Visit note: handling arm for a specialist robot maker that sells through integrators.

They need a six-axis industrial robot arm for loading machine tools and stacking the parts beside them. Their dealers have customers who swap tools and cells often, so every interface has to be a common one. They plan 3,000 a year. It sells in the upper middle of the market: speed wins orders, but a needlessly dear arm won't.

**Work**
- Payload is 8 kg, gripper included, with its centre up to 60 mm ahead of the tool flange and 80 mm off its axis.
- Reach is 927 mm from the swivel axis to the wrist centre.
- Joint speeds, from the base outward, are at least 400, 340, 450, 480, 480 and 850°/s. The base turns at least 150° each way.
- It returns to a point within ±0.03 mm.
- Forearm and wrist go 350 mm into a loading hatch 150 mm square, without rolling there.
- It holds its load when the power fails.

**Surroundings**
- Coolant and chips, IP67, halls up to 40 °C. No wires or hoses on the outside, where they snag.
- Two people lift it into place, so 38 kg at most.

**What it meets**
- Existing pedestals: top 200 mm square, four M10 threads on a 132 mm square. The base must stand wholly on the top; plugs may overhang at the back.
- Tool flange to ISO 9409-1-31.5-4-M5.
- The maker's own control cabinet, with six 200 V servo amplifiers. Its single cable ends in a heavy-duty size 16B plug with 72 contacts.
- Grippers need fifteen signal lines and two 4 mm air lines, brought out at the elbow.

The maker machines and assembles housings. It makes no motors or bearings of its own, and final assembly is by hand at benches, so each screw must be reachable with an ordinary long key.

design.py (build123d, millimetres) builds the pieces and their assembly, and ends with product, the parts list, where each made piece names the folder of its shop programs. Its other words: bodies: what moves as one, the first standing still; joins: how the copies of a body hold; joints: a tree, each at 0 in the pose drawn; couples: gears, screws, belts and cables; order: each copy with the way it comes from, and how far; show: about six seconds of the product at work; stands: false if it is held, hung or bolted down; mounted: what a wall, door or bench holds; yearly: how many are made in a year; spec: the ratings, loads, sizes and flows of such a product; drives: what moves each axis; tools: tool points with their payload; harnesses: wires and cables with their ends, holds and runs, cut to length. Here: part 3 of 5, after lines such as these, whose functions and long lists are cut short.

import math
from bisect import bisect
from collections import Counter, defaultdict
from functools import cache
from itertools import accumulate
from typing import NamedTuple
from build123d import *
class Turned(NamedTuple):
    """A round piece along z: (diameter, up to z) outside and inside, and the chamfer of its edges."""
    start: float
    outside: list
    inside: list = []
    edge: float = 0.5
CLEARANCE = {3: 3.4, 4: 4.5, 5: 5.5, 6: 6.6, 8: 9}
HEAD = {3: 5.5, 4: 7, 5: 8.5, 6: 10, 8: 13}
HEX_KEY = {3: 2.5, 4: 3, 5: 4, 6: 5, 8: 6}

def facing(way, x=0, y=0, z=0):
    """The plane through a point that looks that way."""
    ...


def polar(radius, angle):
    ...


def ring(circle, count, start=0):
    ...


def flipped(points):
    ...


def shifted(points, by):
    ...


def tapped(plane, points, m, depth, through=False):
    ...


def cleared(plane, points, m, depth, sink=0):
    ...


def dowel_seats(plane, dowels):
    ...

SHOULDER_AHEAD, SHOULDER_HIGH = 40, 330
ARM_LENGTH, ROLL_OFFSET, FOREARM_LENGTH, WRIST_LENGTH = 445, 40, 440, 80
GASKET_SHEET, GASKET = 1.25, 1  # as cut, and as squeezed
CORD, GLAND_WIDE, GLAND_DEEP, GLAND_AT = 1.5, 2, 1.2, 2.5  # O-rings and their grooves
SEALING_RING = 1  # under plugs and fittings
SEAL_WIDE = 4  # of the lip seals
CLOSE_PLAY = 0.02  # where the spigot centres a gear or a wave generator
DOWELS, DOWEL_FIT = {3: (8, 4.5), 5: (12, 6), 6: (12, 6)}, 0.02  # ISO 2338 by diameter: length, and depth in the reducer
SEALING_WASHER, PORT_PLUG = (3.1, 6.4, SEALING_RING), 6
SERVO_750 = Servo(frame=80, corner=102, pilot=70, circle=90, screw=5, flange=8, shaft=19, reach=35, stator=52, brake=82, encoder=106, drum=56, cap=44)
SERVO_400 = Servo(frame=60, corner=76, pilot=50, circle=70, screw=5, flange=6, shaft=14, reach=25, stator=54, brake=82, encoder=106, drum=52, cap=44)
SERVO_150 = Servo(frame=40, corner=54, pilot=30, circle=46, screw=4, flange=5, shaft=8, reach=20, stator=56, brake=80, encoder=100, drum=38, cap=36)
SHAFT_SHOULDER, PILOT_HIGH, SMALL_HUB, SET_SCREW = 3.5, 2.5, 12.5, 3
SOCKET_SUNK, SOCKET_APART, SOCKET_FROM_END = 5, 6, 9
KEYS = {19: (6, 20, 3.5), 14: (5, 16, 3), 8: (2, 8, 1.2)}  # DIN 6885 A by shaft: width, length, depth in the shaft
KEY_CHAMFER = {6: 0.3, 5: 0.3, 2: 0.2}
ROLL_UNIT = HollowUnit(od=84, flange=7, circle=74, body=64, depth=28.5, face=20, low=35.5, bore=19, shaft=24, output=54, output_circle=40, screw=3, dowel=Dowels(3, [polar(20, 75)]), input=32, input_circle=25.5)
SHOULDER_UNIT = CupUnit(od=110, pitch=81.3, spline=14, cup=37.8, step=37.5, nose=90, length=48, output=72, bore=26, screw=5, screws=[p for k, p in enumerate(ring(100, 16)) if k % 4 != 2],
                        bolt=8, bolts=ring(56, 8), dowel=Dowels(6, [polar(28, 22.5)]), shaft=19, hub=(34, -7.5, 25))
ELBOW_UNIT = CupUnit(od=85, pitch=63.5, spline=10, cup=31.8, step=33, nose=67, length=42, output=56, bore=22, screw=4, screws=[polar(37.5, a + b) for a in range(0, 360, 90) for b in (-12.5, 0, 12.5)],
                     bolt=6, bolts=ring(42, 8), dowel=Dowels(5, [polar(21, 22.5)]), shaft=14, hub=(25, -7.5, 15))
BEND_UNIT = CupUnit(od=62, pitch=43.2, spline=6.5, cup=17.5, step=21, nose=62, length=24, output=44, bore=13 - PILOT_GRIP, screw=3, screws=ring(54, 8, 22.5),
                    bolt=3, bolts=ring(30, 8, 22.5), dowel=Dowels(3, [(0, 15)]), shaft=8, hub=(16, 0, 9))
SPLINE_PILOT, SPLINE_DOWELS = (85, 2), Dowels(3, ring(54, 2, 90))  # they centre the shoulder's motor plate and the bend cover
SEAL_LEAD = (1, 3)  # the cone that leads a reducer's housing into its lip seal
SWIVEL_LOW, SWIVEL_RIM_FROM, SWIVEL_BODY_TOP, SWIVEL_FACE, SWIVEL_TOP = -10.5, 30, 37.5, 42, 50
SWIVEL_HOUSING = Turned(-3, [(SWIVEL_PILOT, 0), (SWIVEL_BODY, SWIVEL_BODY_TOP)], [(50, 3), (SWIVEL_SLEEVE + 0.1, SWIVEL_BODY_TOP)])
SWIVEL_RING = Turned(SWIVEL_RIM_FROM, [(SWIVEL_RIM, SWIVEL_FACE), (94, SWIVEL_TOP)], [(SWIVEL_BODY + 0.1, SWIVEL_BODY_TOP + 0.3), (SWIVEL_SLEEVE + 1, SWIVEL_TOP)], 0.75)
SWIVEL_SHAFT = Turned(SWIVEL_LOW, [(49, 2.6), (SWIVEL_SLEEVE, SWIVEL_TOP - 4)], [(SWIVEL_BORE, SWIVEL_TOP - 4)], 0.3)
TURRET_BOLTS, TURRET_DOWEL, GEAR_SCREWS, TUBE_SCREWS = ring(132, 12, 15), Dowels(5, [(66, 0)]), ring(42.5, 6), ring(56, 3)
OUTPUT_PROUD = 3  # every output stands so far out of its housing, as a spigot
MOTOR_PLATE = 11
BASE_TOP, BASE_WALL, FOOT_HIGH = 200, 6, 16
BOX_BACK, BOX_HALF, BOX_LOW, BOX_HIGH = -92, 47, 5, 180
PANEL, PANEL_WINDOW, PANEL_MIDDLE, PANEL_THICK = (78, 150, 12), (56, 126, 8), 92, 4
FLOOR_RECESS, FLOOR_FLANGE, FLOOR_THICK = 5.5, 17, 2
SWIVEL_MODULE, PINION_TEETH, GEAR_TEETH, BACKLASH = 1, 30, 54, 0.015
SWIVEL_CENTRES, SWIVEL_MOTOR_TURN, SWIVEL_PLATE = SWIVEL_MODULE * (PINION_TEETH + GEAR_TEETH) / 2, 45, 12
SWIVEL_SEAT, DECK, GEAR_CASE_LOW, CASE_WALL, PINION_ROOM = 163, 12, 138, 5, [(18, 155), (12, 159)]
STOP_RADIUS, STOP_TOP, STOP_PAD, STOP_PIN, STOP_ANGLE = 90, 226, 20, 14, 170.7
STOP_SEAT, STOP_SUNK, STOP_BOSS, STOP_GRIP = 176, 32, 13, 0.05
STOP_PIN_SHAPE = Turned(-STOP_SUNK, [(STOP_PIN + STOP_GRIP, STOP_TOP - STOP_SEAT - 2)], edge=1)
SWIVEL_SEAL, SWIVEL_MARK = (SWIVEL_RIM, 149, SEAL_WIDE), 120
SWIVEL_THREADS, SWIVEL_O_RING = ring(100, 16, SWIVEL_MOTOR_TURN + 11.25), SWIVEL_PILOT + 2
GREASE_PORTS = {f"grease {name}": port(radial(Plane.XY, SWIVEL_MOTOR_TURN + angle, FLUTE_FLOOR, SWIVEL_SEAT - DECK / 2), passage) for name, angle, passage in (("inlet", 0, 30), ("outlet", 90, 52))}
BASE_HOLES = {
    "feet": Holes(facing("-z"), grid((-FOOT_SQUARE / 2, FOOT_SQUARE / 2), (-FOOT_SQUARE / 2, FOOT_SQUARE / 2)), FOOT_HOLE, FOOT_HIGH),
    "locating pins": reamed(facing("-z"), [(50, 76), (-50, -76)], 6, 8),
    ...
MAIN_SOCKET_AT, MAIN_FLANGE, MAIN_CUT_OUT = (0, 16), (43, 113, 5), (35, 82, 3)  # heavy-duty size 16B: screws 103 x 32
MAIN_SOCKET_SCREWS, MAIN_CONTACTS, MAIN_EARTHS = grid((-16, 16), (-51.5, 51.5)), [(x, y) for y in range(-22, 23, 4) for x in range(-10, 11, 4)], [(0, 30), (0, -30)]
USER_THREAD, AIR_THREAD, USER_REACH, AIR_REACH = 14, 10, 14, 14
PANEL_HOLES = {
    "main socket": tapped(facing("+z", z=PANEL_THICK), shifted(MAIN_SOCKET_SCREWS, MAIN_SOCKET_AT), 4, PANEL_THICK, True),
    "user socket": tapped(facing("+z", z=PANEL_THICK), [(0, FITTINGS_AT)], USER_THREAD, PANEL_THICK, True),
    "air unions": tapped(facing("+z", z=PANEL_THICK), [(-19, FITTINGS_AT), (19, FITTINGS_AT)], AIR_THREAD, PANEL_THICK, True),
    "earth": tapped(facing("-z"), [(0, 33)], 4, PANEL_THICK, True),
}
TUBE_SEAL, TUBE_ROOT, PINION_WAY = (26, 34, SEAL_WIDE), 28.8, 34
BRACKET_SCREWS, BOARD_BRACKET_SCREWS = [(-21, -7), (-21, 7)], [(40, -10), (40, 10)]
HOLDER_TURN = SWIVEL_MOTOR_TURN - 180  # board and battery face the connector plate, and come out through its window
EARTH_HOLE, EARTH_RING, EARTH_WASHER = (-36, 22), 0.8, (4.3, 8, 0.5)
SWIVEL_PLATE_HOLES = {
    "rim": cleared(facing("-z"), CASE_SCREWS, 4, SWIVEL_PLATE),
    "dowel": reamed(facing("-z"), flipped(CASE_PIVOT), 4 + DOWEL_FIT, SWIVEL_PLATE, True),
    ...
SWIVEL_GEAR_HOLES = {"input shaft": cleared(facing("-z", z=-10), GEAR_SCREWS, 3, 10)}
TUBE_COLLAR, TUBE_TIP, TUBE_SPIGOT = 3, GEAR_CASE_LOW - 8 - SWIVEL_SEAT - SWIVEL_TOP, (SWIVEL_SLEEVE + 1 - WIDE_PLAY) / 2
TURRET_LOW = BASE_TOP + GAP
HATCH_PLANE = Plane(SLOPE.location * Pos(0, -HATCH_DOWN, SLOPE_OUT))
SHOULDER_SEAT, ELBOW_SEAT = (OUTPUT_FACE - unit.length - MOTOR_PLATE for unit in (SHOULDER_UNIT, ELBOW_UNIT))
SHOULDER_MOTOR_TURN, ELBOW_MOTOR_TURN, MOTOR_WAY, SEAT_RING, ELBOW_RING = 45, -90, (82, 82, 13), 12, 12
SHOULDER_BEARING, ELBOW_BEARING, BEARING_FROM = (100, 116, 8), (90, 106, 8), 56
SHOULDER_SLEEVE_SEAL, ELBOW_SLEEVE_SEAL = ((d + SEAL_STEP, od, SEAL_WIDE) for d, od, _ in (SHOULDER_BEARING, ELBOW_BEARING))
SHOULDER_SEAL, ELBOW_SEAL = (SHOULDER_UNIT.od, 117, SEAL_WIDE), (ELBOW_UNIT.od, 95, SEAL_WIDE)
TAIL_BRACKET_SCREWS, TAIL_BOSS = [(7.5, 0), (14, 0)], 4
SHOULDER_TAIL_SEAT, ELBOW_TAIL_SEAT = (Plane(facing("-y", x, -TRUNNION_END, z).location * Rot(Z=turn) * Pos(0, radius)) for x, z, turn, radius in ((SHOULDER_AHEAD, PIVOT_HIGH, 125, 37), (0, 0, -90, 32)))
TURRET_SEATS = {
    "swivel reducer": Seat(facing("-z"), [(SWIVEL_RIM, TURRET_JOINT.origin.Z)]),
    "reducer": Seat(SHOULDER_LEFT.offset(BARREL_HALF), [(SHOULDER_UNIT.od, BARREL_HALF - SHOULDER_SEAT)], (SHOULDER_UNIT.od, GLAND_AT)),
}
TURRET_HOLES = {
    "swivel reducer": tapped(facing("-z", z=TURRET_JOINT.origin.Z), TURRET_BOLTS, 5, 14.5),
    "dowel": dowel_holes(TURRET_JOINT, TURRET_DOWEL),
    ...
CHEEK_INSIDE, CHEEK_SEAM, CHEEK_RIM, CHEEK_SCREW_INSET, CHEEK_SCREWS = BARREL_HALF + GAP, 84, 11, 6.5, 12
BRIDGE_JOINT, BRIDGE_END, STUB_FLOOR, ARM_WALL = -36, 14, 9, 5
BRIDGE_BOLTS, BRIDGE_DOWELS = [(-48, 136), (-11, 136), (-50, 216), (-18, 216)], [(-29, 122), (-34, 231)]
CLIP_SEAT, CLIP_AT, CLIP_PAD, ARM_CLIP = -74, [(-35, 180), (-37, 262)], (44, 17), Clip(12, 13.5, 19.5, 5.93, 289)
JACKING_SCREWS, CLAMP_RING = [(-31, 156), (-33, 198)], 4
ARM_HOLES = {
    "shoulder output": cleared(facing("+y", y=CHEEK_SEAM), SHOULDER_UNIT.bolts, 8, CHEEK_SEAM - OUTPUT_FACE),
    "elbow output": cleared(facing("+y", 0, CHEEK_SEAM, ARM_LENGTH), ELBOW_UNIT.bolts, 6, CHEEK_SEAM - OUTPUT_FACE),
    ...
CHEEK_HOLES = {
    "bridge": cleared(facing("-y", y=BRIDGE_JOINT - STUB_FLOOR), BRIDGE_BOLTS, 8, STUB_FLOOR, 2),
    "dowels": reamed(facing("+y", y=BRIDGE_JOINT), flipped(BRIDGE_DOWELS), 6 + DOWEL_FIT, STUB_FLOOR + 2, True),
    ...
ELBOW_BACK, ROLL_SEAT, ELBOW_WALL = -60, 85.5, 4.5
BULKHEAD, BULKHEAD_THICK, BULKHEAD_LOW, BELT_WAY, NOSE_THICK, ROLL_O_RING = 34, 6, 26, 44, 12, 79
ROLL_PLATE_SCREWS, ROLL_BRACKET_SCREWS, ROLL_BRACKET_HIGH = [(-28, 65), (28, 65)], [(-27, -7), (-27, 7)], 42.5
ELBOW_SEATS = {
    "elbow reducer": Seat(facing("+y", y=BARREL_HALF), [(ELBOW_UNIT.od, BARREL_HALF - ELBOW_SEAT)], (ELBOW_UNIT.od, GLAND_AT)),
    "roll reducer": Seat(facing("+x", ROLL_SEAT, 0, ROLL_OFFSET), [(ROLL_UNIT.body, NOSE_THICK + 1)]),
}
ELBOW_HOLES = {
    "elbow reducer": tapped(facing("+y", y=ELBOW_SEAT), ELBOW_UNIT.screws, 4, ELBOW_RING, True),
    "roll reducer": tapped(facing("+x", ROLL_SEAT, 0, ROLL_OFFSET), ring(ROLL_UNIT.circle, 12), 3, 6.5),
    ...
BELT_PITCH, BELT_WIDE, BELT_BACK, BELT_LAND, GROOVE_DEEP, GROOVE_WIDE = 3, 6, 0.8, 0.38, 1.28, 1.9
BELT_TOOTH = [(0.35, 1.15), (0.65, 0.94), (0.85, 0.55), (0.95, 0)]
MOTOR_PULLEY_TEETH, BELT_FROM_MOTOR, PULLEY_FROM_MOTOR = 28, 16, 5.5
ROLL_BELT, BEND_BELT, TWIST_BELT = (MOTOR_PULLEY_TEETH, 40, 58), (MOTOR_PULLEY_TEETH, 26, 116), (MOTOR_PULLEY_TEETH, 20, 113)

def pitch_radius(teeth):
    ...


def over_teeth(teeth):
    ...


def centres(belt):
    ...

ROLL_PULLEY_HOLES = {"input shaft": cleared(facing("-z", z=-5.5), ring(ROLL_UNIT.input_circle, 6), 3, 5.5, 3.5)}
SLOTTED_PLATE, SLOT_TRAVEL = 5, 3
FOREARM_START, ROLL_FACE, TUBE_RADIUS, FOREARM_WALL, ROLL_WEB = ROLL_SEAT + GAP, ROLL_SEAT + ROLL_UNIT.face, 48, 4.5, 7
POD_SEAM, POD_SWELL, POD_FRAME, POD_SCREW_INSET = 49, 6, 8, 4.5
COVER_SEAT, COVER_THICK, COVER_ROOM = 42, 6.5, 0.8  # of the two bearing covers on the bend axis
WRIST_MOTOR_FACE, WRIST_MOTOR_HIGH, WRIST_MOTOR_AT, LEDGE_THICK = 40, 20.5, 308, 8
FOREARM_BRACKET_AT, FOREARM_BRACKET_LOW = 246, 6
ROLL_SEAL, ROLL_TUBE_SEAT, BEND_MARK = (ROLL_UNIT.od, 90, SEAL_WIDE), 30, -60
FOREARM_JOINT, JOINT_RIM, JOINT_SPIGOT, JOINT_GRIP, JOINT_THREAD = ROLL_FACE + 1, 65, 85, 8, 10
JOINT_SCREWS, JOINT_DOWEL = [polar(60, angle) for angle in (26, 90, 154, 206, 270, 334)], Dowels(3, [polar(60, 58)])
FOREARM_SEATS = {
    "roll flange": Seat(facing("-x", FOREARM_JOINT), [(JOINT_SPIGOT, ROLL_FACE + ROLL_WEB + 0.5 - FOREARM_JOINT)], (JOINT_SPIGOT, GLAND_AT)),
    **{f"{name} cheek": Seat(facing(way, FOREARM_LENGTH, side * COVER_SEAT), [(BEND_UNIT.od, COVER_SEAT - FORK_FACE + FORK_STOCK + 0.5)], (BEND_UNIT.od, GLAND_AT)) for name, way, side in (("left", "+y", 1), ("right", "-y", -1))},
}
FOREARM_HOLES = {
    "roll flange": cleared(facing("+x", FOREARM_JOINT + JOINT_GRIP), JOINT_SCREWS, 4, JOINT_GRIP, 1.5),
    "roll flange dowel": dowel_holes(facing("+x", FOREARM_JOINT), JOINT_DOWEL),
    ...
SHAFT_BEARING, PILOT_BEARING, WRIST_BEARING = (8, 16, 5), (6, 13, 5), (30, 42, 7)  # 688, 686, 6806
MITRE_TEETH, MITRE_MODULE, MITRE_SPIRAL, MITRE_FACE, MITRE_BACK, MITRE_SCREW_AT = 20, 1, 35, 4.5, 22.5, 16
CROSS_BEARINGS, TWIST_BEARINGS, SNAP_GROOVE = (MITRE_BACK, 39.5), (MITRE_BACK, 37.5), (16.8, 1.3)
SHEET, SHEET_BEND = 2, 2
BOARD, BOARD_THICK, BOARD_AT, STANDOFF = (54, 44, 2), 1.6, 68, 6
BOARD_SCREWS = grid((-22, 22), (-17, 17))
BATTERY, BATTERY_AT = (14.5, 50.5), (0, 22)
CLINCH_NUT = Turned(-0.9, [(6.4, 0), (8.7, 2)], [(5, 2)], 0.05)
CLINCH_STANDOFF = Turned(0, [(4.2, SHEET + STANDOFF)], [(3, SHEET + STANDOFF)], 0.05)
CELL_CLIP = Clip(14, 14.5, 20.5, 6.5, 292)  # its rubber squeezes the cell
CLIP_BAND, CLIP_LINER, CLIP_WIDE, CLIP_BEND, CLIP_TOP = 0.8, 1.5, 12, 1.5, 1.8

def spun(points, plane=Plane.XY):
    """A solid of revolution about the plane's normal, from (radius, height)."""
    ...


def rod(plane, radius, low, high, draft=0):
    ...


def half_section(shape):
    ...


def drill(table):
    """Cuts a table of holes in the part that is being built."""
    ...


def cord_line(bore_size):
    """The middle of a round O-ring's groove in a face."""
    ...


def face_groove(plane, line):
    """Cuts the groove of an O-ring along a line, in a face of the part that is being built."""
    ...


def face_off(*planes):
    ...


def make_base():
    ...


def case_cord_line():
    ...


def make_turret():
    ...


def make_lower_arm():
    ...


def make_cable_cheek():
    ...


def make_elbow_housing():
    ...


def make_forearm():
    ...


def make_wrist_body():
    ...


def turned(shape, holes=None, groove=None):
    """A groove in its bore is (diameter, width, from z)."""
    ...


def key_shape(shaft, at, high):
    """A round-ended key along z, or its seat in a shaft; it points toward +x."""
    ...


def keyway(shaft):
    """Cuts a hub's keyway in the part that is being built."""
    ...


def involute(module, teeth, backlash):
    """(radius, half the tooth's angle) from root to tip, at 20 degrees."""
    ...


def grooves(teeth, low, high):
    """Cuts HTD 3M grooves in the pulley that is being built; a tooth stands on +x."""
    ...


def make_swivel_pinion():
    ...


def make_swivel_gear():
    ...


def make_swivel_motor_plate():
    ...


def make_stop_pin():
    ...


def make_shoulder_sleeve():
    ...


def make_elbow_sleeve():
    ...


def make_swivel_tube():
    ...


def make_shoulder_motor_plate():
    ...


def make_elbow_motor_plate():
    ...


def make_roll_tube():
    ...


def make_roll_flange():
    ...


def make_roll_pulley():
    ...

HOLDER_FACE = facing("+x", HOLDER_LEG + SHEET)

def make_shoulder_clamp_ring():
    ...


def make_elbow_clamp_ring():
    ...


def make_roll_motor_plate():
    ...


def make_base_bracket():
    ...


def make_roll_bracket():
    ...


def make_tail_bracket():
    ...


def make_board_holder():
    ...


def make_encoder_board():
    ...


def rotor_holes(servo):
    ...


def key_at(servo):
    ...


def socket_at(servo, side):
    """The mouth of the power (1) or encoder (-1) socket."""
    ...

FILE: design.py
@cache
def make_servo_stator(servo):
    with BuildPart() as case:
        with BuildSketch():
            Rectangle(servo.frame, servo.frame)
            Circle(servo.corner / 2 + 0.3, mode=Mode.INTERSECT)
        extrude(amount=-servo.stator)
        with BuildSketch(Plane.XY.offset(-servo.flange)):  # flutes for the screws
            with PolarLocations(servo.circle / 2 + 5, 4, 45):
                SlotCenterToCenter(10, HEAD[servo.screw] + 1.5)
        extrude(amount=-servo.stator, mode=Mode.SUBTRACT)
        Cylinder(servo.pilot / 2, PILOT_HIGH, align=(Align.CENTER, Align.CENTER, Align.MIN))
        with PolarLocations(servo.circle / 2, 4, 45):
            Hole(CLEARANCE[servo.screw] / 2)
        Hole(servo.shaft / 2 + 1.55)
        add(rod(Plane.XY, servo.frame / 4 + 0.5, 8 - servo.stator, -12), mode=Mode.SUBTRACT)
    return case.part


@cache
def make_servo_rotor(servo):
    r, journal, magnets = servo.shaft / 2, servo.shaft / 2 + 1.5, servo.frame / 4
    with BuildPart() as rotor:
        add(spun([(0, 1 - servo.brake), (journal, 1 - servo.brake), (journal, 9 - servo.stator), (magnets, 9 - servo.stator), (magnets, -13), (journal, -13),
                  (journal, SHAFT_SHOULDER), (r, SHAFT_SHOULDER), (r, servo.reach - 0.5), (r - 0.5, servo.reach), (0, servo.reach)]))
        add(key_shape(servo.shaft, key_at(servo), 6), mode=Mode.SUBTRACT)
        if servo is not SERVO_150:
            drill(rotor_holes(servo))
    return rotor.part


@cache
def make_servo_brake(servo):
    return turned(Turned(-servo.brake, [(servo.drum, -servo.stator)], [(servo.shaft + 3.1, -servo.stator)]))


@cache
def make_servo_encoder(servo):
    with BuildPart() as cap:
        revolve(half_section(Turned(-servo.encoder, [(servo.cap, -servo.brake)], edge=1.5)), axis=Axis.Z)
        face_off(facing("+x", servo.cap / 2 - SOCKET_SUNK))
        for side, size in ((1, (12.4, 7.1, 10.1)), (-1, (9.4, 5.2, 10.2))):  # Micro-Fit 2x3 and DF11 2x4
            with Locations(socket_at(servo, side)):
                Box(*size, mode=Mode.SUBTRACT)
    return cap.part


# ---------------------------------------------------------------- Bought: strain wave reducers; their fine teeth are drawn smooth

def output_holes(unit):
    face = facing("+z", z=unit.length)
    return {"output": tapped(face, unit.bolts, unit.bolt, unit.length - unit.cup, True), "dowel": dowel_seats(face, unit.dowel)}


def outer_ring_holes(unit):
    if unit is BEND_UNIT:
        return {"spline": tapped(facing("-z", z=unit.spline), unit.screws, unit.screw, 8)}
    return {"through": cleared(facing("+z", z=unit.step), unit.screws, unit.screw, unit.step)}


def o_ring_bores(unit):
    """Of the O-rings in the spline's back and in the output face."""
    return SPLINE_PILOT[0] + 2 if unit is SHOULDER_UNIT else round(unit.pitch + 1.5), unit.bore + 6


def make_circular_spline(unit):
    start, pilot = (-SPLINE_PILOT[1], [(SPLINE_PILOT[0] - CLOSE_PLAY, 0)]) if unit is SHOULDER_UNIT else (0, [])
    with BuildPart() as spline:
        revolve(half_section(Turned(start, [*pilot, (unit.od, unit.spline)], [(unit.pitch + 0.1, unit.spline)], 0.3)), axis=Axis.Z)
        drill({"through": cleared(facing("+z", z=unit.spline), unit.screws, unit.screw, unit.spline)})
        if unit in (SHOULDER_UNIT, ELBOW_UNIT):
            face_groove(facing("-z"), cord_line(o_ring_bores(unit)[0]))
        if unit is BEND_UNIT:
            drill({"dowels": dowel_seats(facing("-z"), SPLINE_DOWELS)})
    return spline.part


def make_output_bearing(unit):
    """The outer ring of the crossed roller bearing, which is the unit's housing."""
    top, r = unit.length - OUTPUT_PROUD, unit.od / 2
    outside = [(unit.od, unit.step), (unit.nose, top)] if unit.nose < unit.od else [(unit.od, top)]
    with BuildPart() as housing:
        revolve(half_section(Turned(unit.spline, outside, [(unit.pitch + 1.6, unit.cup + 0.3), (unit.output + 0.1, top)], 0.2)), axis=Axis.Z)
        add(spun([(r - SEAL_LEAD[0], unit.step), (r + SEAL_LEAD[0], unit.step - 2 * SEAL_LEAD[1]), (r + SEAL_LEAD[0], unit.step)]), mode=Mode.SUBTRACT)
        drill(outer_ring_holes(unit))
    return housing.part


def make_reducer_output(unit):
    with BuildPart() as output:
        revolve(half_section(Turned(unit.cup, [(unit.output, unit.length)], [(unit.bore, unit.length)], 0.3)), axis=Axis.Z)
        drill(output_holes(unit))
        if unit in (SHOULDER_UNIT, ELBOW_UNIT):
            face_groove(facing("+z", z=unit.length), cord_line(o_ring_bores(unit)[1]))
    return output.part


def make_flexspline(unit):
    r, t, boss, end = unit.pitch / 2 - 0.1, unit.pitch / 80, 0.31 * unit.pitch, unit.cup
    with BuildPart() as cup:
        add(spun([(r, 0.5), (r, end - 4 * t), (r - 3 * t, end - t), (boss, end - t), (boss, end), (unit.bore / 2, end), (unit.bore / 2, end - 5 * t), (boss, end - 5 * t),
                  (boss, end - 2 * t), (r - 3.5 * t, end - 2 * t), (r - t, end - 4.5 * t), (r - t, 0.5)]))
    return cup.part


def make_wave_generator(unit):
    r, (hub, low, high), balls = unit.pitch * 39 / 80 - 0.15, unit.hub, 0.41 * unit.pitch
    with BuildPart() as plug:
        revolve(half_section(Turned(0.6, [(2 * r, unit.spline), (hub, high)], [(unit.shaft, high)], 0.2)), axis=Axis.Z)
        revolve(half_section(Turned(low, [(max(SMALL_HUB, 1.6 * unit.shaft - 2.4), 2)], [(unit.shaft, 2)], 0.2)), axis=Axis.Z)
        add(spun([(balls - 1, 0), (balls + 1, 0), (balls + 1, 2), (balls - 1, 2)]), mode=Mode.SUBTRACT)  # between the races of its thin bearing
        keyway(unit.shaft)
    return plug.part


SWIVEL_HOUSING_HOLES = {"base": tapped(facing("-z"), flipped(SWIVEL_THREADS), 5, 10.5)}
SWIVEL_RING_HOLES = {
    "turret": cleared(facing("-z", z=SWIVEL_RIM_FROM), TURRET_BOLTS, 5, SWIVEL_FACE - SWIVEL_RIM_FROM),
    "dowel": dowel_seats(facing("+z", z=SWIVEL_FACE), TURRET_DOWEL),
    "cable tube": tapped(facing("+z", z=SWIVEL_TOP), TUBE_SCREWS, 4, 7),
}
SWIVEL_SHAFT_HOLES = {"gear": tapped(facing("-z", z=SWIVEL_LOW), GEAR_SCREWS, 3, 5)}


def make_swivel_reducer_housing():
    with BuildPart() as housing:
        revolve(half_section(SWIVEL_HOUSING), axis=Axis.Z)
        face_groove(facing("-z"), cord_line(SWIVEL_O_RING))
        drill(SWIVEL_HOUSING_HOLES)
    return housing.part


def make_swivel_reducer_output():
    return turned(SWIVEL_RING, SWIVEL_RING_HOLES)


def make_swivel_reducer_input():
    return turned(SWIVEL_SHAFT, SWIVEL_SHAFT_HOLES)


def hollow_output_holes(unit):
    face = facing("+z", z=unit.face)
    return {"output": tapped(face, ring(unit.output_circle, 12), unit.screw, 2 * unit.screw), "dowel": dowel_seats(face, unit.dowel)}


def hollow_input_holes(unit):
    return {"input": tapped(facing("-z", z=-unit.low), ring(unit.input_circle, 6), 3, 5)}


def hollow_flange_holes(unit):
    return cleared(facing("+z", z=unit.flange), ring(unit.circle, 12), unit.screw, unit.flange)


def make_hollow_housing(unit):
    top = unit.face - OUTPUT_PROUD
    return turned(Turned(-unit.depth, [(unit.body, 0), (unit.od, unit.flange), (unit.body, top)], [(unit.input + 1, 3 - unit.depth), (unit.shaft + 0.1, 2), (unit.output + 0.1, top)]), {"flange": hollow_flange_holes(unit)})


def make_hollow_output(unit):
    return turned(Turned(2.3, [(unit.output, unit.face)], [(unit.shaft + 0.9, unit.face)]), hollow_output_holes(unit))


def make_hollow_input(unit):
    return turned(Turned(-unit.low, [(unit.input, 2.6 - unit.depth), (unit.shaft, unit.face - 1)], [(unit.bore, unit.face - 1)], 0.3), hollow_input_holes(unit))


# ---------------------------------------------------------------- Bought: belts, gears, bearings, seals, fittings, screws

def belt_lie(belt):
    """Pitch radii, the slant of the straight runs and their length."""
    a, b = pitch_radius(belt[0]), pitch_radius(belt[1])
    slant = math.asin((a - b) / centres(belt))
    return a, b, slant, centres(belt) * math.cos(slant)


def on_belt(belt, s, out):
    """The point s along the pitch line, clockwise from the top of the motor's pulley, and so far outside it."""
    a, b, slant, run = belt_lie(belt)
    wrap, far = b * (math.pi - 2 * slant), centres(belt)
    if s < run:
        return (a + out) * math.sin(slant) + s * math.cos(slant), (a + out) * math.cos(slant) - s * math.sin(slant)
    if s < run + wrap:
        return shifted([polar(b + out, 90 - math.degrees(slant + (s - run) / b))], (far, 0))[0]
    s -= run + wrap
    if s < run:
        return far + (b + out) * math.sin(slant) - s * math.cos(slant), -(b + out) * math.cos(slant) - s * math.sin(slant)
    return polar(a + out, math.degrees(slant - (s - run) / a) - 90)


def in_mesh(belt):
    """How far the motor's pulley and the driven one are turned, so that the belt's teeth lie in their grooves."""
    a, b, slant, run = belt_lie(belt)
    return [(90 + 180 / teeth - math.degrees(slant + s / r)) % (360 / teeth) for s, r, teeth in ((BELT_PITCH / 2, a, belt[0]), (BELT_PITCH / 2 - run, b, belt[1]))]


def make_belt(belt):
    a, b, slant, run = belt_lie(belt)
    half = [(u, -BELT_LAND - deep) for u, deep in BELT_TOOTH]
    first, last = on_belt(belt, 0, BELT_BACK), on_belt(belt, run, BELT_BACK)
    with BuildPart() as loop:
        with BuildSketch():
            with BuildLine():
                Line(first, last)
                ThreePointArc(last, (centres(belt) + b + BELT_BACK, 0), (last[0], -last[1]))
                Line((last[0], -last[1]), (first[0], -first[1]))
                ThreePointArc((first[0], -first[1]), (-a - BELT_BACK, 0), first)
            make_face()
            Polygon(*[on_belt(belt, (k + 0.5) * BELT_PITCH + u, out) for k in range(belt[2]) for u, out in [(-u, out) for u, out in half[::-1]] + half][::-1], align=None, mode=Mode.SUBTRACT)
        extrude(amount=BELT_WIDE / 2, both=True)
    return loop.part


MOTOR_PULLEY_HOLES = {"set screw": tapped(facing("+x", 9, 0, PULLEY_FROM_MOTOR + 3), [(0, 0)], 3, 5.5, True)}
MITRE_HOLES = {"set screw": tapped(facing("+x", 8, 0, MITRE_SCREW_AT), [(0, 0)], 3, 4.5, True)}


@cache
def make_motor_pulley(flanges):
    low, high = BELT_FROM_MOTOR - 3.5, BELT_FROM_MOTOR + 3.5
    steps = [(18, low - 0.8), (29.5, low), (over_teeth(MOTOR_PULLEY_TEETH), high), (29.5, high + 0.8)][:2 + flanges]
    with BuildPart() as pulley:
        revolve(half_section(Turned(PULLEY_FROM_MOTOR, steps, [(SERVO_150.shaft, steps[-1][1])], 0.2)), axis=Axis.Z)
        grooves(MOTOR_PULLEY_TEETH, low, high)
        keyway(SERVO_150.shaft)
        drill(MOTOR_PULLEY_HOLES)
    return pulley.part

def make_mitre_gear(hand):
    """The cones' apex is the origin; the teeth wind to the right (1) or to the left (-1)."""
    pitch, root2 = MITRE_MODULE * MITRE_TEETH / 2, math.sqrt(2)
    small, foot = 1 - MITRE_FACE / (pitch * root2), 1.25 * MITRE_MODULE / root2
    side = [(x - pitch * root2, y) for x, y in (polar(*p) for p in involute(MITRE_MODULE, MITRE_TEETH * root2, 0.1))]
    side.insert(0, (side[0][0] - 0.4, side[0][1]))
    heel = [Vector(pitch + h / root2, y, pitch - h / root2) for h, y in side + flipped(side[::-1])]
    wind, neck = hand * root2 * math.degrees(math.tan(math.radians(MITRE_SPIRAL))), SMALL_HUB / 2
    with BuildPart() as gear:
        add(spun([(4, (pitch + foot) * small), ((pitch - foot) * small, (pitch + foot) * small), (pitch - foot, pitch + foot), (8, 12), (8, 20), (neck, 20), (neck, MITRE_BACK), (4, MITRE_BACK)]))
        tooth = Solid.make_loft([Rot(Z=wind * math.log(f)) * Wire.make_polygon([p * f for p in heel]) for f in (0.995, (1 + small) / 2, small + 0.005)])
        add([Rot(Z=360 * k / MITRE_TEETH) * tooth for k in range(MITRE_TEETH)])
        keyway(SHAFT_BEARING[0])
        drill(MITRE_HOLES)
    return gear.part


@cache
def make_inner_ring(bore_size, od, wide):
    return turned(Turned(0, [(bore_size + 0.325 * (od - bore_size), wide)], [(bore_size, wide)], 0.2))


@cache
def make_outer_ring(bore_size, od, wide):
    """With its seals, which hide the balls."""
    lip = od - 0.3 * (od - bore_size)
    return turned(Turned(0, [(od, wide)], [(lip, 0.5), (bore_size + 0.325 * (od - bore_size) + 0.1, wide - 0.5), (lip, wide)], 0.2))


@cache
def make_lip_seal(shaft, od, wide):
    r, high = shaft / 2, (od - shaft) / 2 + 0.03
    with BuildPart() as seal:
        add(spun([(r + a * high, b * wide) for a, b in [(0.9, 0), (1, 0.1), (1, 0.9), (0.9, 1), (0.7, 1), (0.7, 0.3), (0.4, 0.3), (0.35, 0.9), (0.15, 0.9), (-0.01, 0.75), (-0.01, 0.6), (0.15, 0.3), (0.15, 0)]]))
    return seal.part


def make_case_o_ring():
    line = case_cord_line()
    with BuildPart() as cord:
        with BuildSketch(Plane(line @ 0, z_dir=line % 0)):
            Circle(CORD / 2)
        sweep(path=line)
    return cord.part


@cache
def make_o_ring(bore_size):
    with BuildPart() as cord:
        Torus((bore_size + CORD) / 2, CORD / 2)
    return cord.part


@cache
def make_snap_ring():
    with BuildPart() as clip:
        with BuildSketch():
            Circle(SNAP_GROOVE[0] / 2)
            Circle(SNAP_GROOVE[0] / 2 - 1.5, mode=Mode.SUBTRACT)
            Rectangle(10, 4, align=(Align.MIN, Align.CENTER), mode=Mode.SUBTRACT)
        extrude(amount=SNAP_GROOVE[1] - 0.1)
    return clip.part


@cache
def make_key(shaft):
    wide, long, _ = KEYS[shaft]
    with BuildPart() as bar:
        with BuildSketch():
            SlotOverall(long, wide)
        extrude(amount=wide)
        chamfer(bar.faces().sort_by(Axis.Z)[0].edges() + bar.faces().sort_by(Axis.Z)[-1].edges(), KEY_CHAMFER[wide])
    return bar.part


@cache
def make_washer(bore_size, od, thick):
    return turned(Turned(0, [(od, thick)], [(bore_size, thick)], 0.1))


@cache
def make_dowel(d, long):
    return turned(Turned(0, [(d, long)], edge=d / 10))


def socket_screw(points, key, top, deep):
    with BuildPart() as screw:
        add(spun(points))
        with BuildSketch(Plane.XY.offset(top)):
            RegularPolygon(key / 2, 6, major_radius=False)
        extrude(amount=-deep, mode=Mode.SUBTRACT)
    return screw.part


def shank(m, long):
    return [(0, -long), (0.38 * m, -long), (m / 2, 0.12 * m - long), (m / 2, 0)]


@cache
def make_cap_screw(m, long):
    r = HEAD[m] / 2
    return socket_screw([*shank(m, long), (r, 0), (r, 0.9 * m), (r - 0.08 * m, m), (0, m)], HEX_KEY[m], m, 0.55 * m)


@cache
def make_button_screw(long):
    return socket_screw([*shank(4, long), (3.8, 0), (3.8, 0.35), (3.4, 0.95), (2.6, 1.65), (1.55, 2.2), (0, 2.2)], 2.5, 2.2, 1.4)


@cache
def make_set_screw(m):
    return socket_screw([*shank(m, m), (0, 0)], m / 2, 0, 0.4 * m)


@cache
def make_filler_plug():
    return socket_screw([(0, -8), (4.4, -8), (5, -7.4), (5, 0), (7, 0), (7, 3), (0, 3)], 5, 3, 5)


def make_clinch_nut():
    return turned(CLINCH_NUT)


def make_stop_pad():
    high = STOP_TOP - STOP_SEAT
    return turned(Turned(0, [(STOP_PAD, high)], [(STOP_PIN - 0.6, STOP_PIN_SHAPE.outside[0][1]), (0, high)], 1))


def make_standoff():
    return turned(CLINCH_STANDOFF)


@cache
def make_clip_band(clip):
    """The bundle runs along y above x = 0; the screw is at +x."""
    r, b = clip.d / 2 + CLIP_LINER + CLIP_BAND / 2, CLIP_BEND + CLIP_BAND / 2
    loop, leg = r + CLIP_BAND / 2, CLIP_TOP - CLIP_BAND / 2
    fall = math.degrees(math.asin((loop - leg - b) / (r + b)))
    knee = polar(r + b, fall)[0]
    with BuildPart() as band:
        with BuildLine(Plane.XZ) as path:
            Line((clip.end, CLIP_BAND / 2), (0, CLIP_BAND / 2))
            CenterArc((0, loop), r, -90, -270 - fall)
            CenterArc((knee, leg + b), b, 180 - fall, 90 + fall)
            Line((knee, leg), (clip.end, leg))
        with BuildSketch(Plane(origin=(clip.end, 0, CLIP_BAND / 2), x_dir=(0, 1, 0), z_dir=(-1, 0, 0))):
            Rectangle(CLIP_WIDE, CLIP_BAND)
        sweep(path=path.line)
        with Locations((clip.screw, 0)):
            Cylinder(2.65, 10, mode=Mode.SUBTRACT)
        fillet(band.edges().filter_by(Axis.Z).group_by(Axis.X)[-1], 0.4 * CLIP_WIDE)
    return band.part


def clip_middle(clip):
    return clip.d / 2 + CLIP_LINER + CLIP_BAND


@cache
def make_clip_liner(clip):
    with BuildPart() as liner:
        with BuildSketch(Plane.YZ) as channel:  # grips the band's edges
            with Locations((0, (CLIP_BAND + CLIP_LINER - 0.8) / 2)):
                Rectangle(CLIP_WIDE + 2.4, CLIP_BAND + CLIP_LINER + 0.8)
            with Locations((0, CLIP_BAND / 2)):
                Rectangle(CLIP_WIDE + 0.1, CLIP_BAND + 0.1, mode=Mode.SUBTRACT)
            with Locations((0, -0.5)):
                Rectangle(CLIP_WIDE - 4, 1.2, mode=Mode.SUBTRACT)
        extrude(amount=clip.run)
        revolve(channel.sketch, axis=Axis((0, 0, clip_middle(clip)), (0, 1, 0)), revolution_arc=clip.arc)
        split(bisect_by=Plane.XY)
    return liner.part


def make_battery():
    return turned(Turned(-BATTERY[1] / 2, [(BATTERY[0], BATTERY[1] / 2)], edge=1))


def make_main_socket():
    """A bulkhead housing of size 16B with its insert; the controller's cable plugs in here."""
    with BuildPart() as housing:
        with BuildSketch():
            RectangleRounded(*MAIN_FLANGE)
            with Locations(*MAIN_SOCKET_SCREWS):
                Circle(CLEARANCE[4] / 2, mode=Mode.SUBTRACT)
        extrude(amount=4)
        with BuildSketch():
            RectangleRounded(43, 93, 5)
            RectangleRounded(37, 87, 3, mode=Mode.SUBTRACT)
        extrude(amount=20)
        with BuildSketch(Plane.XY.offset(-6)):
            RectangleRounded(MAIN_CUT_OUT[0] - 1, MAIN_CUT_OUT[1] - 1, 3)
        extrude(amount=22)
        with Locations((0, 0, 16)), Locations(*MAIN_CONTACTS):
            Hole(1, 6)
        with Locations((0, 0, 13)), GridLocations(45, 60, 2, 2):  # pegs for the hood's levers
            Cylinder(2.5, 6, rotation=(0, 90, 0))
    return housing.part


@cache
def make_user_socket():
    """Screws in from the front; drawn with its dust cap."""
    return turned(Turned(-USER_REACH, [(12, -9), (USER_THREAD, 0), (17, 2.5), (15, 12)]))


@cache
def make_air_union():
    with BuildPart() as union:
        revolve(half_section(Turned(-AIR_REACH, [(8, -10), (AIR_THREAD, 0), (9.5, 6), (7, 7), (9, 8.5)], edge=0.3)), axis=Axis.Z)
        with BuildSketch():
            RegularPolygon(6, 6, major_radius=False)
        extrude(amount=3.5)
        Hole(1.5)
        with Locations((0, 0, 8.5)):
            Hole(2.05, 9)
    return union.part


# ---------------------------------------------------------------- Where things lie

def at(way, x=0, y=0, z=0):
    return facing(way, x, y, z).location


def seats(place, holes, z=0):
    """Where the screws of those holes sit, on a washer that thick."""
    return [place * holes.plane.location * Pos(x, y, z) for x, y in holes.points]


def spots(place, points, z=0):
    return [place * Pos(x, y, z) for x, y in points]


def motor_screws(place, servo, count):
    return [place * Pos(x, y, -servo.flange) * Rot(X=180) for x, y in ring(servo.circle, count, 45)]


def in_groove(place, seat):
    return place * seat.plane.location * Pos(0, 0, -seat.groove[1] - GLAND_WIDE / 2)


def in_keyseat(place, shaft, z):
    return place * at("+x", shaft / 2 - KEYS[shaft][2], 0, z) * Rot(Z=90)


def small_keyseat(place, z):
    return in_keyseat(place, SHAFT_BEARING[0], z)


def on_key(place, z):
    """A set screw whose tip bears on the key of a wrist shaft."""
    wide, _, deep = KEYS[SHAFT_BEARING[0]]
    return place * at("+x", SHAFT_BEARING[0] / 2 - deep + wide + SET_SCREW, 0, z)


def pinned(place, dowels, z):
    """Where the dowels of a reducer's face at that height stand."""
    return spots(place, dowels.points, z - DOWELS[dowels.d][1])


def plugged(place, ports):
    return [seats(place, holes, -1)[0] for holes in ports.values()]


FLOOR = Location()
TURRET = Pos(0, 0, TURRET_LOW)
ARM = Pos(SHOULDER_AHEAD, 0, SHOULDER_HIGH)
ELBOW = ARM * Pos(0, 0, ARM_LENGTH)
FOREARM = ELBOW * Pos(0, 0, ROLL_OFFSET)
WRIST = FOREARM * Pos(FOREARM_LENGTH, 0, 0)

SWIVEL_REDUCER = Pos(0, 0, SWIVEL_SEAT)
SWIVEL_INPUT = SWIVEL_REDUCER * Rot(Z=SWIVEL_MOTOR_TURN)
SWIVEL_DRIVE = Pos(0, 0, GEAR_CASE_LOW - SWIVEL_PLATE) * Rot(Z=SWIVEL_MOTOR_TURN)
UNDER_DRIVE = SWIVEL_DRIVE * at("-z")
SWIVEL_MOTOR = SWIVEL_DRIVE * Pos(SWIVEL_CENTRES, 0, 0) * Rot(Z=90)
SWIVEL_ROTOR = SWIVEL_DRIVE * Pos(SWIVEL_CENTRES, 0, 0) * Rot(Z=180 / PINION_TEETH)
TUBE_PLACE = SWIVEL_REDUCER * Pos(0, 0, SWIVEL_TOP)
EARTH_POINT = UNDER_DRIVE * Pos(*EARTH_HOLE) * Rot(Z=HOLDER_TURN + 60)
OVER_EARTH_RING = Pos(0, 0, EARTH_WASHER[2] + EARTH_RING)
HOLDER = UNDER_DRIVE * Rot(Z=HOLDER_TURN)
ON_HOLDER = HOLDER * HOLDER_FACE.location
BOARD_PLACE = ON_HOLDER * Pos(0, BOARD_AT, STANDOFF) * Rot(Z=180)
BATTERY_CLIP = ON_HOLDER * Pos(*BATTERY_AT) * Rot(Z=90)
BATTERY_PLACE = BATTERY_CLIP * at("+y", z=clip_middle(CELL_CLIP))
CONNECTOR_PLATE = at("-x", BOX_BACK - GASKET, 0, PANEL_MIDDLE)
MAIN_SOCKET = CONNECTOR_PLATE * Pos(*MAIN_SOCKET_AT, PANEL_THICK + GASKET)
PLATE_EARTH, = seats(CONNECTOR_PLATE, PANEL_HOLES["earth"])
BOTTOM_PLATE = at("-z", z=FLOOR_RECESS - GASKET)

SHOULDER_MOTOR = ARM * at("+y", y=SHOULDER_SEAT) * Rot(Z=SHOULDER_MOTOR_TURN)
ELBOW_MOTOR = ELBOW * at("+y", y=ELBOW_SEAT) * Rot(Z=ELBOW_MOTOR_TURN)
SHOULDER_REDUCER, ELBOW_REDUCER = (motor * Pos(0, 0, MOTOR_PLATE) for motor in (SHOULDER_MOTOR, ELBOW_MOTOR))
SHOULDER_OUTPUT, ELBOW_OUTPUT = SHOULDER_REDUCER * Rot(Z=-SHOULDER_MOTOR_TURN), ELBOW_REDUCER * Rot(Z=-ELBOW_MOTOR_TURN)
SHOULDER_DRAIN_SEAT, ELBOW_DRAIN_SEAT = seats(TURRET, TURRET_HOLES["oil drain"]) + seats(ELBOW, ELBOW_HOLES["oil drain"])
SHOULDER_TAIL, ELBOW_TAIL = TURRET * SHOULDER_TAIL_SEAT.location, ELBOW * ELBOW_TAIL_SEAT.location
ARM_CLIPS = spots(ARM * at("-y", y=CLIP_SEAT), CLIP_AT)
ARM_EARTH, = seats(ARM, CHEEK_HOLES["earth"])

ROLL_REDUCER = FOREARM * at("+x", ROLL_SEAT)
ROLL_PLATE = FOREARM * at("+x", BULKHEAD - SLOTTED_PLATE, 0, centres(ROLL_BELT))
ROLL_MOTOR = ROLL_PLATE * Rot(Z=-90)
ROLL_ROTOR = ROLL_MOTOR * Rot(Z=in_mesh(ROLL_BELT)[0])
ROLL_INPUT = ROLL_REDUCER * Rot(Z=in_mesh(ROLL_BELT)[1] - 90)
ELBOW_BRACKET = ELBOW * at("-x", BULKHEAD, 0, ROLL_BRACKET_HIGH) * Rot(Z=180)
FOREARM_BRACKET = FOREARM * at("-y", FOREARM_BRACKET_AT, WRIST_MOTOR_FACE + SHEET, -FOREARM_BRACKET_LOW) * Rot(Z=-90)

LEFT, RIGHT, AHEAD = WRIST * at("+y"), WRIST * at("-y"), WRIST * at("+x")
BEND_SLANT, TWIST_SLANT = (math.degrees(math.asin(WRIST_MOTOR_HIGH / centres(belt))) for belt in (BEND_BELT, TWIST_BELT))
BEND_DRIVE = LEFT * Rot(Z=BEND_SLANT) * Pos(-centres(BEND_BELT), 0, WRIST_MOTOR_FACE)
TWIST_DRIVE = RIGHT * Rot(Z=TWIST_SLANT) * Pos(-centres(TWIST_BELT), 0, WRIST_MOTOR_FACE)
BEND_MOTOR, TWIST_MOTOR = BEND_DRIVE * Rot(Z=180 - BEND_SLANT), TWIST_DRIVE * Rot(Z=180 - TWIST_SLANT)
BEND_ROTOR, TWIST_ROTOR = BEND_DRIVE * Rot(Z=in_mesh(BEND_BELT)[0]), TWIST_DRIVE * Rot(Z=in_mesh(TWIST_BELT)[0])
BEND_INPUT = LEFT * Rot(Z=BEND_SLANT + in_mesh(BEND_BELT)[1])
INWARD = Pos(0, 0, COVER_SEAT) * Rot(Y=180)
CROSS_TURN = TWIST_SLANT + in_mesh(TWIST_BELT)[1]
CROSS_INPUT, TWIST_INPUT = RIGHT * Rot(Z=CROSS_TURN), AHEAD * Rot(Z=180 / MITRE_TEETH - CROSS_TURN)

RIGHT_ARM_COVER, LEFT_ARM_COVER = ARM * at("-y", y=-CHEEK_SEAM - GASKET), ARM * at("+y", y=CHEEK_SEAM + GASKET)
RIGHT_POD_COVER, LEFT_POD_COVER = FOREARM * at("-y", y=-POD_SEAM - GASKET), FOREARM * at("+y", y=POD_SEAM + GASKET)
TURRET_COVER, ELBOW_COVER = TURRET * HATCH_PLANE.offset(GASKET).location, ELBOW * at("-x", ELBOW_BACK - GASKET)
UNDER = Pos(0, 0, -GASKET)

if __name__ == "__main__":
    assembly = Compound(children=[
        FLOOR * make_base(),  # Base
        *[place * make_set_screw(PORT_PLUG) for place in plugged(FLOOR, GREASE_PORTS)],  # Port plug
        Pos(STOP_RADIUS, 0, STOP_SEAT) * make_stop_pin(),  # Stop pin
        Pos(STOP_RADIUS, 0, STOP_SEAT) * make_stop_pad(),  # Stop pad
        at("-z", z=BASE_TOP - 0.5) * make_lip_seal(*SWIVEL_SEAL),  # Swivel seal
        TURRET * make_turret(),  # Turret
        SWIVEL_REDUCER * make_swivel_reducer_housing(),  # Swivel reducer housing
        SWIVEL_REDUCER * make_swivel_reducer_output(),  # Swivel reducer output
        SWIVEL_INPUT * make_swivel_reducer_input(),  # Swivel reducer input
        SWIVEL_INPUT * Pos(0, 0, SWIVEL_LOW) * make_swivel_gear(),  # Swivel gear
        *[place * make_cap_screw(3, 14) for place in seats(SWIVEL_INPUT * Pos(0, 0, SWIVEL_LOW), SWIVEL_GEAR_HOLES["input shaft"])],  # Screw M3x14
        *[place * make_dowel(5, 12) for place in pinned(SWIVEL_REDUCER, TURRET_DOWEL, SWIVEL_FACE)],  # Dowel 5x12
        TUBE_PLACE * make_swivel_tube(),  # Swivel tube
        *[place * make_cap_screw(4, 8) for place in spots(TUBE_PLACE, TUBE_SCREWS, TUBE_COLLAR)],  # Screw M4x8
        *[place * make_cap_screw(5, 25) for place in seats(SWIVEL_REDUCER, SWIVEL_RING_HOLES["turret"])],  # Screw M5x25
        SWIVEL_REDUCER * Pos(0, 0, GLAND_DEEP / 2) * make_o_ring(SWIVEL_O_RING),  # O-ring 87
        *[place * make_cap_screw(5, 20) for place in seats(FLOOR, BASE_HOLES["reducer"])],  # Screw M5x20
        *[place * make_dowel(4, 16) for place in seats(Pos(0, 0, 8), BASE_HOLES["motor plate dowel"])],  # Dowel 4x16
        SWIVEL_DRIVE * make_swivel_motor_plate(),  # Swivel motor plate
        SWIVEL_DRIVE * Pos(0, 0, SWIVEL_PLATE - SEAL_WIDE - 0.5) * make_lip_seal(*TUBE_SEAL),  # Tube seal
        SWIVEL_DRIVE * Pos(0, 0, SWIVEL_PLATE - GLAND_DEEP / 2) * make_case_o_ring(),  # Gear case O-ring
        EARTH_POINT * make_washer(*EARTH_WASHER),  # Serrated washer
        EARTH_POINT * OVER_EARTH_RING * make_cap_screw(4, 8),  # Screw M4x8
        UNDER_DRIVE * make_base_bracket(),  # Base bracket
        *[place * make_cap_screw(4, 8) for place in spots(UNDER_DRIVE, BRACKET_SCREWS, SHEET)],  # Screw M4x8
        HOLDER * make_board_holder(),  # Board holder
        BATTERY_CLIP * at("-z", CELL_CLIP.screw, 0, -SHEET) * make_clinch_nut(),  # Clinch nut
        *[place * make_standoff() for place in spots(BOARD_PLACE, BOARD_SCREWS, -STANDOFF - SHEET)],  # Standoff
        *[place * make_cap_screw(4, 8) for place in spots(HOLDER, BOARD_BRACKET_SCREWS, SHEET)],  # Screw M4x8
        SWIVEL_MOTOR * make_servo_stator(SERVO_400),  # Servo 400 stator
        SWIVEL_MOTOR * make_servo_brake(SERVO_400),  # Servo 400 brake
        SWIVEL_MOTOR * make_servo_encoder(SERVO_400),  # Servo 400 encoder
        SWIVEL_ROTOR * make_servo_rotor(SERVO_400),  # Servo 400 rotor
        *[place * make_cap_screw(5, 12) for place in motor_screws(SWIVEL_MOTOR, SERVO_400, 4)],  # Screw M5x12
        in_keyseat(SWIVEL_ROTOR, SERVO_400.shaft, key_at(SERVO_400)) * make_key(SERVO_400.shaft),  # Key 5x16
        SWIVEL_ROTOR * make_swivel_pinion(),  # Swivel pinion
        SWIVEL_ROTOR * Pos(0, 0, SERVO_400.reach + 1) * make_washer(4.3, 20, 1.25),  # End washer M4
        SWIVEL_ROTOR * Pos(0, 0, SERVO_400.reach + 2.25) * make_cap_screw(4, 10),  # Screw M4x10
        *[place * make_cap_screw(4, 20) for place in seats(SWIVEL_DRIVE, SWIVEL_PLATE_HOLES["rim"])],  # Screw M4x20
        BOARD_PLACE * make_encoder_board(),  # Encoder board
        *[place * make_cap_screw(3, 5) for place in spots(BOARD_PLACE, BOARD_SCREWS, BOARD_THICK)],  # Screw M3x5
        BATTERY_CLIP * make_clip_band(CELL_CLIP),  # Battery clip band
        BATTERY_CLIP * make_clip_liner(CELL_CLIP),  # Battery clip liner
        BATTERY_PLACE * make_battery(),  # Battery
        BATTERY_CLIP * Pos(CELL_CLIP.screw, 0, CLIP_TOP) * make_cap_screw(5, 6),  # Screw M5x6
        in_groove(TURRET, TURRET_SEATS["reducer"]) * make_o_ring(SHOULDER_UNIT.od),  # O-ring 110
        SHOULDER_MOTOR * make_shoulder_motor_plate(),  # Shoulder motor plate
        SHOULDER_MOTOR * make_servo_stator(SERVO_750),  # Servo 750 stator
        SHOULDER_MOTOR * make_servo_brake(SERVO_750),  # Servo 750 brake
        SHOULDER_MOTOR * make_servo_encoder(SERVO_750),  # Servo 750 encoder
        SHOULDER_MOTOR * make_servo_rotor(SERVO_750),  # Servo 750 rotor
        *[place * make_cap_screw(5, 14) for place in motor_screws(SHOULDER_MOTOR, SERVO_750, 4)],  # Screw M5x14
        in_keyseat(SHOULDER_MOTOR, SERVO_750.shaft, key_at(SERVO_750)) * make_key(SERVO_750.shaft),  # Key 6x20
        SHOULDER_REDUCER * Pos(0, 0, GLAND_DEEP / 2) * make_o_ring(o_ring_bores(SHOULDER_UNIT)[0]),  # O-ring 87
        SHOULDER_REDUCER * make_circular_spline(SHOULDER_UNIT),  # Shoulder circular spline
        SHOULDER_REDUCER * make_output_bearing(SHOULDER_UNIT),  # Shoulder output bearing
        SHOULDER_OUTPUT * make_flexspline(SHOULDER_UNIT),  # Shoulder flexspline
        SHOULDER_OUTPUT * make_reducer_output(SHOULDER_UNIT),  # Shoulder reducer output
        SHOULDER_REDUCER * make_wave_generator(SHOULDER_UNIT),  # Shoulder wave generator
        SHOULDER_MOTOR * Pos(0, 0, SERVO_750.reach + 1) * make_washer(4.3, 25, 1.25),  # End washer M4 wide
        SHOULDER_MOTOR * Pos(0, 0, SERVO_750.reach + 2.25) * make_cap_screw(4, 10),  # Screw M4x10
        *[place * make_cap_screw(5, 60) for place in seats(SHOULDER_REDUCER, outer_ring_holes(SHOULDER_UNIT)["through"])],  # Screw M5x60
        SHOULDER_DRAIN_SEAT * make_washer(4.2, 7.9, SEALING_RING),  # Sealing ring 4
        SHOULDER_DRAIN_SEAT * Pos(0, 0, SEALING_RING) * make_cap_screw(4, 16),  # Screw M4x16
        *[place * make_dowel(6, 12) for place in pinned(SHOULDER_OUTPUT, SHOULDER_UNIT.dowel, SHOULDER_UNIT.length)],  # Dowel 6x12
        SHOULDER_REDUCER * Pos(0, 0, SHOULDER_UNIT.length - GLAND_DEEP / 2) * make_o_ring(o_ring_bores(SHOULDER_UNIT)[1]),  # Shoulder output O-ring
        SHOULDER_TAIL * make_tail_bracket(),  # Tail bracket
        *[place * make_cap_screw(3, 8) for place in spots(SHOULDER_TAIL, TAIL_BRACKET_SCREWS, SHEET)],  # Screw M3x8
        ARM * make_lower_arm(),  # Lower arm
        ARM * at("+y", y=CHEEK_INSIDE + 0.5) * make_lip_seal(*SHOULDER_SEAL),  # Shoulder reducer seal
        ELBOW * at("+y", y=CHEEK_INSIDE + 0.5) * make_lip_seal(*ELBOW_SEAL),  # Elbow reducer seal
        ARM * at("+y", y=CHEEK_SEAM) * make_shoulder_clamp_ring(),  # Shoulder clamp ring
        *[place * make_cap_screw(8, 20) for place in seats(ARM, ARM_HOLES["shoulder output"], CLAMP_RING)],  # Screw M8x20
        ELBOW * make_elbow_housing(),  # Elbow housing
        in_groove(ELBOW, ELBOW_SEATS["elbow reducer"]) * make_o_ring(ELBOW_UNIT.od),  # O-ring 85
        ROLL_REDUCER * Pos(0, 0, -GLAND_DEEP / 2) * make_o_ring(ROLL_O_RING),  # O-ring 79
        ROLL_REDUCER * make_hollow_housing(ROLL_UNIT),  # Roll reducer housing
        ROLL_REDUCER * make_hollow_output(ROLL_UNIT),  # Roll reducer output
        ROLL_INPUT * make_hollow_input(ROLL_UNIT),  # Roll reducer input
        ROLL_INPUT * Pos(0, 0, -ROLL_UNIT.low) * make_roll_pulley(),  # Roll pulley
        *[place * make_cap_screw(3, 10) for place in seats(ROLL_INPUT * Pos(0, 0, -ROLL_UNIT.low), ROLL_PULLEY_HOLES["input shaft"])],  # Screw M3x10
        *[place * make_dowel(3, 8) for place in pinned(ROLL_REDUCER, ROLL_UNIT.dowel, ROLL_UNIT.face)],  # Dowel 3x8
        *[place * make_cap_screw(3, 12) for place in seats(ROLL_REDUCER, hollow_flange_holes(ROLL_UNIT))],  # Screw M3x12
        ROLL_MOTOR * Pos(0, 0, BELT_FROM_MOTOR) * make_belt(ROLL_BELT),  # Roll belt
        ELBOW_BRACKET * make_roll_bracket(),  # Roll bracket
        *[place * make_cap_screw(4, 8) for place in spots(ELBOW_BRACKET, ROLL_BRACKET_SCREWS, SHEET)],  # Screw M4x8
        ROLL_PLATE * make_roll_motor_plate(),  # Roll motor plate
        ROLL_MOTOR * make_servo_stator(SERVO_150),  # Servo 150 stator
        ROLL_MOTOR * make_servo_brake(SERVO_150),  # Servo 150 brake
        ROLL_MOTOR * make_servo_encoder(SERVO_150),  # Servo 150 encoder
        ROLL_ROTOR * make_servo_rotor(SERVO_150),  # Servo 150 rotor
        *[place * make_cap_screw(4, 10) for place in motor_screws(ROLL_PLATE, SERVO_150, 2)],  # Screw M4x10
        small_keyseat(ROLL_ROTOR, key_at(SERVO_150)) * make_key(SERVO_150.shaft),  # Key 2x8
        ROLL_ROTOR * make_motor_pulley(1),  # Roll motor pulley
        on_key(ROLL_ROTOR, PULLEY_FROM_MOTOR + 3) * make_set_screw(SET_SCREW),  # Set screw
        *[place * make_washer(4.3, 9, 0.8) for place in spots(ELBOW * at("-x", BULKHEAD), ROLL_PLATE_SCREWS, SLOTTED_PLATE)],  # Washer M4
        *[place * make_cap_screw(4, 12) for place in spots(ELBOW * at("-x", BULKHEAD), ROLL_PLATE_SCREWS, SLOTTED_PLATE + 0.8)],  # Screw M4x12
        *[place * make_washer(14.2, 17.9, SEALING_RING) for place in seats(ELBOW, ELBOW_HOLES["user socket"])],  # Sealing ring 14
        *[place * make_user_socket() for place in seats(ELBOW, ELBOW_HOLES["user socket"], SEALING_RING)],  # User socket
        *[place * make_washer(10.2, 13.9, SEALING_RING) for place in seats(ELBOW, ELBOW_HOLES["air unions"])],  # Sealing ring 10
        *[place * make_air_union() for place in seats(ELBOW, ELBOW_HOLES["air unions"], SEALING_RING)],  # Air union
        ELBOW_MOTOR * make_elbow_motor_plate(),  # Elbow motor plate
        ELBOW_MOTOR * make_servo_stator(SERVO_400),  # Servo 400 stator
        ELBOW_MOTOR * make_servo_brake(SERVO_400),  # Servo 400 brake
        ELBOW_MOTOR * make_servo_encoder(SERVO_400),  # Servo 400 encoder
        ELBOW_MOTOR * make_servo_rotor(SERVO_400),  # Servo 400 rotor
        *[place * make_cap_screw(5, 12) for place in motor_screws(ELBOW_MOTOR, SERVO_400, 4)],  # Screw M5x12
        in_keyseat(ELBOW_MOTOR, SERVO_400.shaft, key_at(SERVO_400)) * make_key(SERVO_400.shaft),  # Key 5x16
        ELBOW_REDUCER * Pos(0, 0, GLAND_DEEP / 2) * make_o_ring(o_ring_bores(ELBOW_UNIT)[0]),  # Elbow spline O-ring
        ELBOW_REDUCER * make_circular_spline(ELBOW_UNIT),  # Elbow circular spline
        ELBOW_REDUCER * make_output_bearing(ELBOW_UNIT),  # Elbow output bearing
        ELBOW_OUTPUT * make_flexspline(ELBOW_UNIT),  # Elbow flexspline
        ELBOW_OUTPUT * make_reducer_output(ELBOW_UNIT),  # Elbow reducer output
        ELBOW_REDUCER * make_wave_generator(ELBOW_UNIT),  # Elbow wave generator
        ELBOW_MOTOR * Pos(0, 0, SERVO_400.reach + 1) * make_washer(4.3, 20, 1.25),  # End washer M4
        ELBOW_MOTOR * Pos(0, 0, SERVO_400.reach + 2.25) * make_cap_screw(4, 10),  # Screw M4x10
        *[place * make_cap_screw(4, 55) for place in seats(ELBOW_REDUCER, outer_ring_holes(ELBOW_UNIT)["through"])],  # Screw M4x55
        ELBOW_DRAIN_SEAT * make_washer(4.2, 7.9, SEALING_RING),  # Sealing ring 4
        ELBOW_DRAIN_SEAT * Pos(0, 0, SEALING_RING) * make_cap_screw(4, 16),  # Screw M4x16
        *[place * make_dowel(5, 12) for place in pinned(ELBOW_OUTPUT, ELBOW_UNIT.dowel, ELBOW_UNIT.length)],  # Dowel 5x12
        ELBOW_REDUCER * Pos(0, 0, ELBOW_UNIT.length - GLAND_DEEP / 2) * make_o_ring(o_ring_bores(ELBOW_UNIT)[1]),  # Elbow output O-ring
        ELBOW_TAIL * make_tail_bracket(),  # Tail bracket
        *[place * make_cap_screw(3, 8) for place in spots(ELBOW_TAIL, TAIL_BRACKET_SCREWS, SHEET)],  # Screw M3x8
        ELBOW * at("+y", y=CHEEK_SEAM) * make_elbow_clamp_ring(),  # Elbow clamp ring
        *[place * make_cap_screw(6, 20) for place in seats(ARM, ARM_HOLES["elbow output"], CLAMP_RING)],  # Screw M6x20
        *[place * make_washer(10.2, 13.9, SEALING_RING) for place in seats(ARM, ARM_HOLES["filler plugs"])],  # Sealing ring 10
        *[place * make_filler_plug() for place in seats(ARM, ARM_HOLES["filler plugs"], SEALING_RING)],  # Filler plug
        *[place * make_dowel(6, 16) for place in spots(ARM * at("-y", y=BRIDGE_JOINT), BRIDGE_DOWELS, -9)],  # Dowel 6x16
        ARM * make_cable_cheek(),  # Cable cheek
        ARM * at("-y", y=-BEARING_FROM) * make_outer_ring(*SHOULDER_BEARING),  # Shoulder bearing outer ring
        ARM * at("-y", y=-BEARING_FROM) * make_inner_ring(*SHOULDER_BEARING),  # Shoulder bearing inner ring
        ELBOW * at("-y", y=-BEARING_FROM) * make_outer_ring(*ELBOW_BEARING),  # Elbow bearing outer ring
        ELBOW * at("-y", y=-BEARING_FROM) * make_inner_ring(*ELBOW_BEARING),  # Elbow bearing inner ring
        ARM * at("+y", y=0.5 - BEARING_FROM) * make_lip_seal(*SHOULDER_SLEEVE_SEAL),  # Shoulder bearing seal
        ELBOW * at("+y", y=0.5 - BEARING_FROM) * make_lip_seal(*ELBOW_SLEEVE_SEAL),  # Elbow bearing seal
        ARM * at("-y") * make_shoulder_sleeve(),  # Shoulder sleeve
        ELBOW * at("-y") * make_elbow_sleeve(),  # Elbow sleeve
        *[place * make_cap_screw(8, 20) for place in seats(ARM, CHEEK_HOLES["bridge"])],  # Screw M8x20
        FOREARM * at("+x", ROLL_FACE) * make_roll_tube(),  # Roll tube
        FOREARM * at("+x") * make_roll_flange(),  # Roll flange
        *[place * make_dowel(3, 8) for place in pinned(FOREARM * at("+x"), JOINT_DOWEL, FOREARM_JOINT)],  # Dowel 3x8
        FOREARM * make_forearm(),  # Forearm

        in_groove(FOREARM, FOREARM_SEATS["left cheek"]) * make_o_ring(BEND_UNIT.od),  # O-ring 62
        in_groove(FOREARM, FOREARM_SEATS["right cheek"]) * make_o_ring(BEND_UNIT.od),  # O-ring 62
        FOREARM * at("+x", FOREARM_START + 0.5) * make_lip_seal(*ROLL_SEAL),  # Roll seal
        *[place * make_cap_screw(3, 12) for place in spots(FOREARM * at("+x", ROLL_FACE + ROLL_WEB), ring(ROLL_UNIT.output_circle, 12))],  # Screw M3x12
        in_groove(FOREARM, FOREARM_SEATS["roll flange"]) * make_o_ring(JOINT_SPIGOT),  # O-ring 85
        *[place * make_cap_screw(4, 16) for place in seats(FOREARM, FOREARM_HOLES["roll flange"])],  # Screw M4x16
        WRIST * make_wrist_body(),  # Wrist body
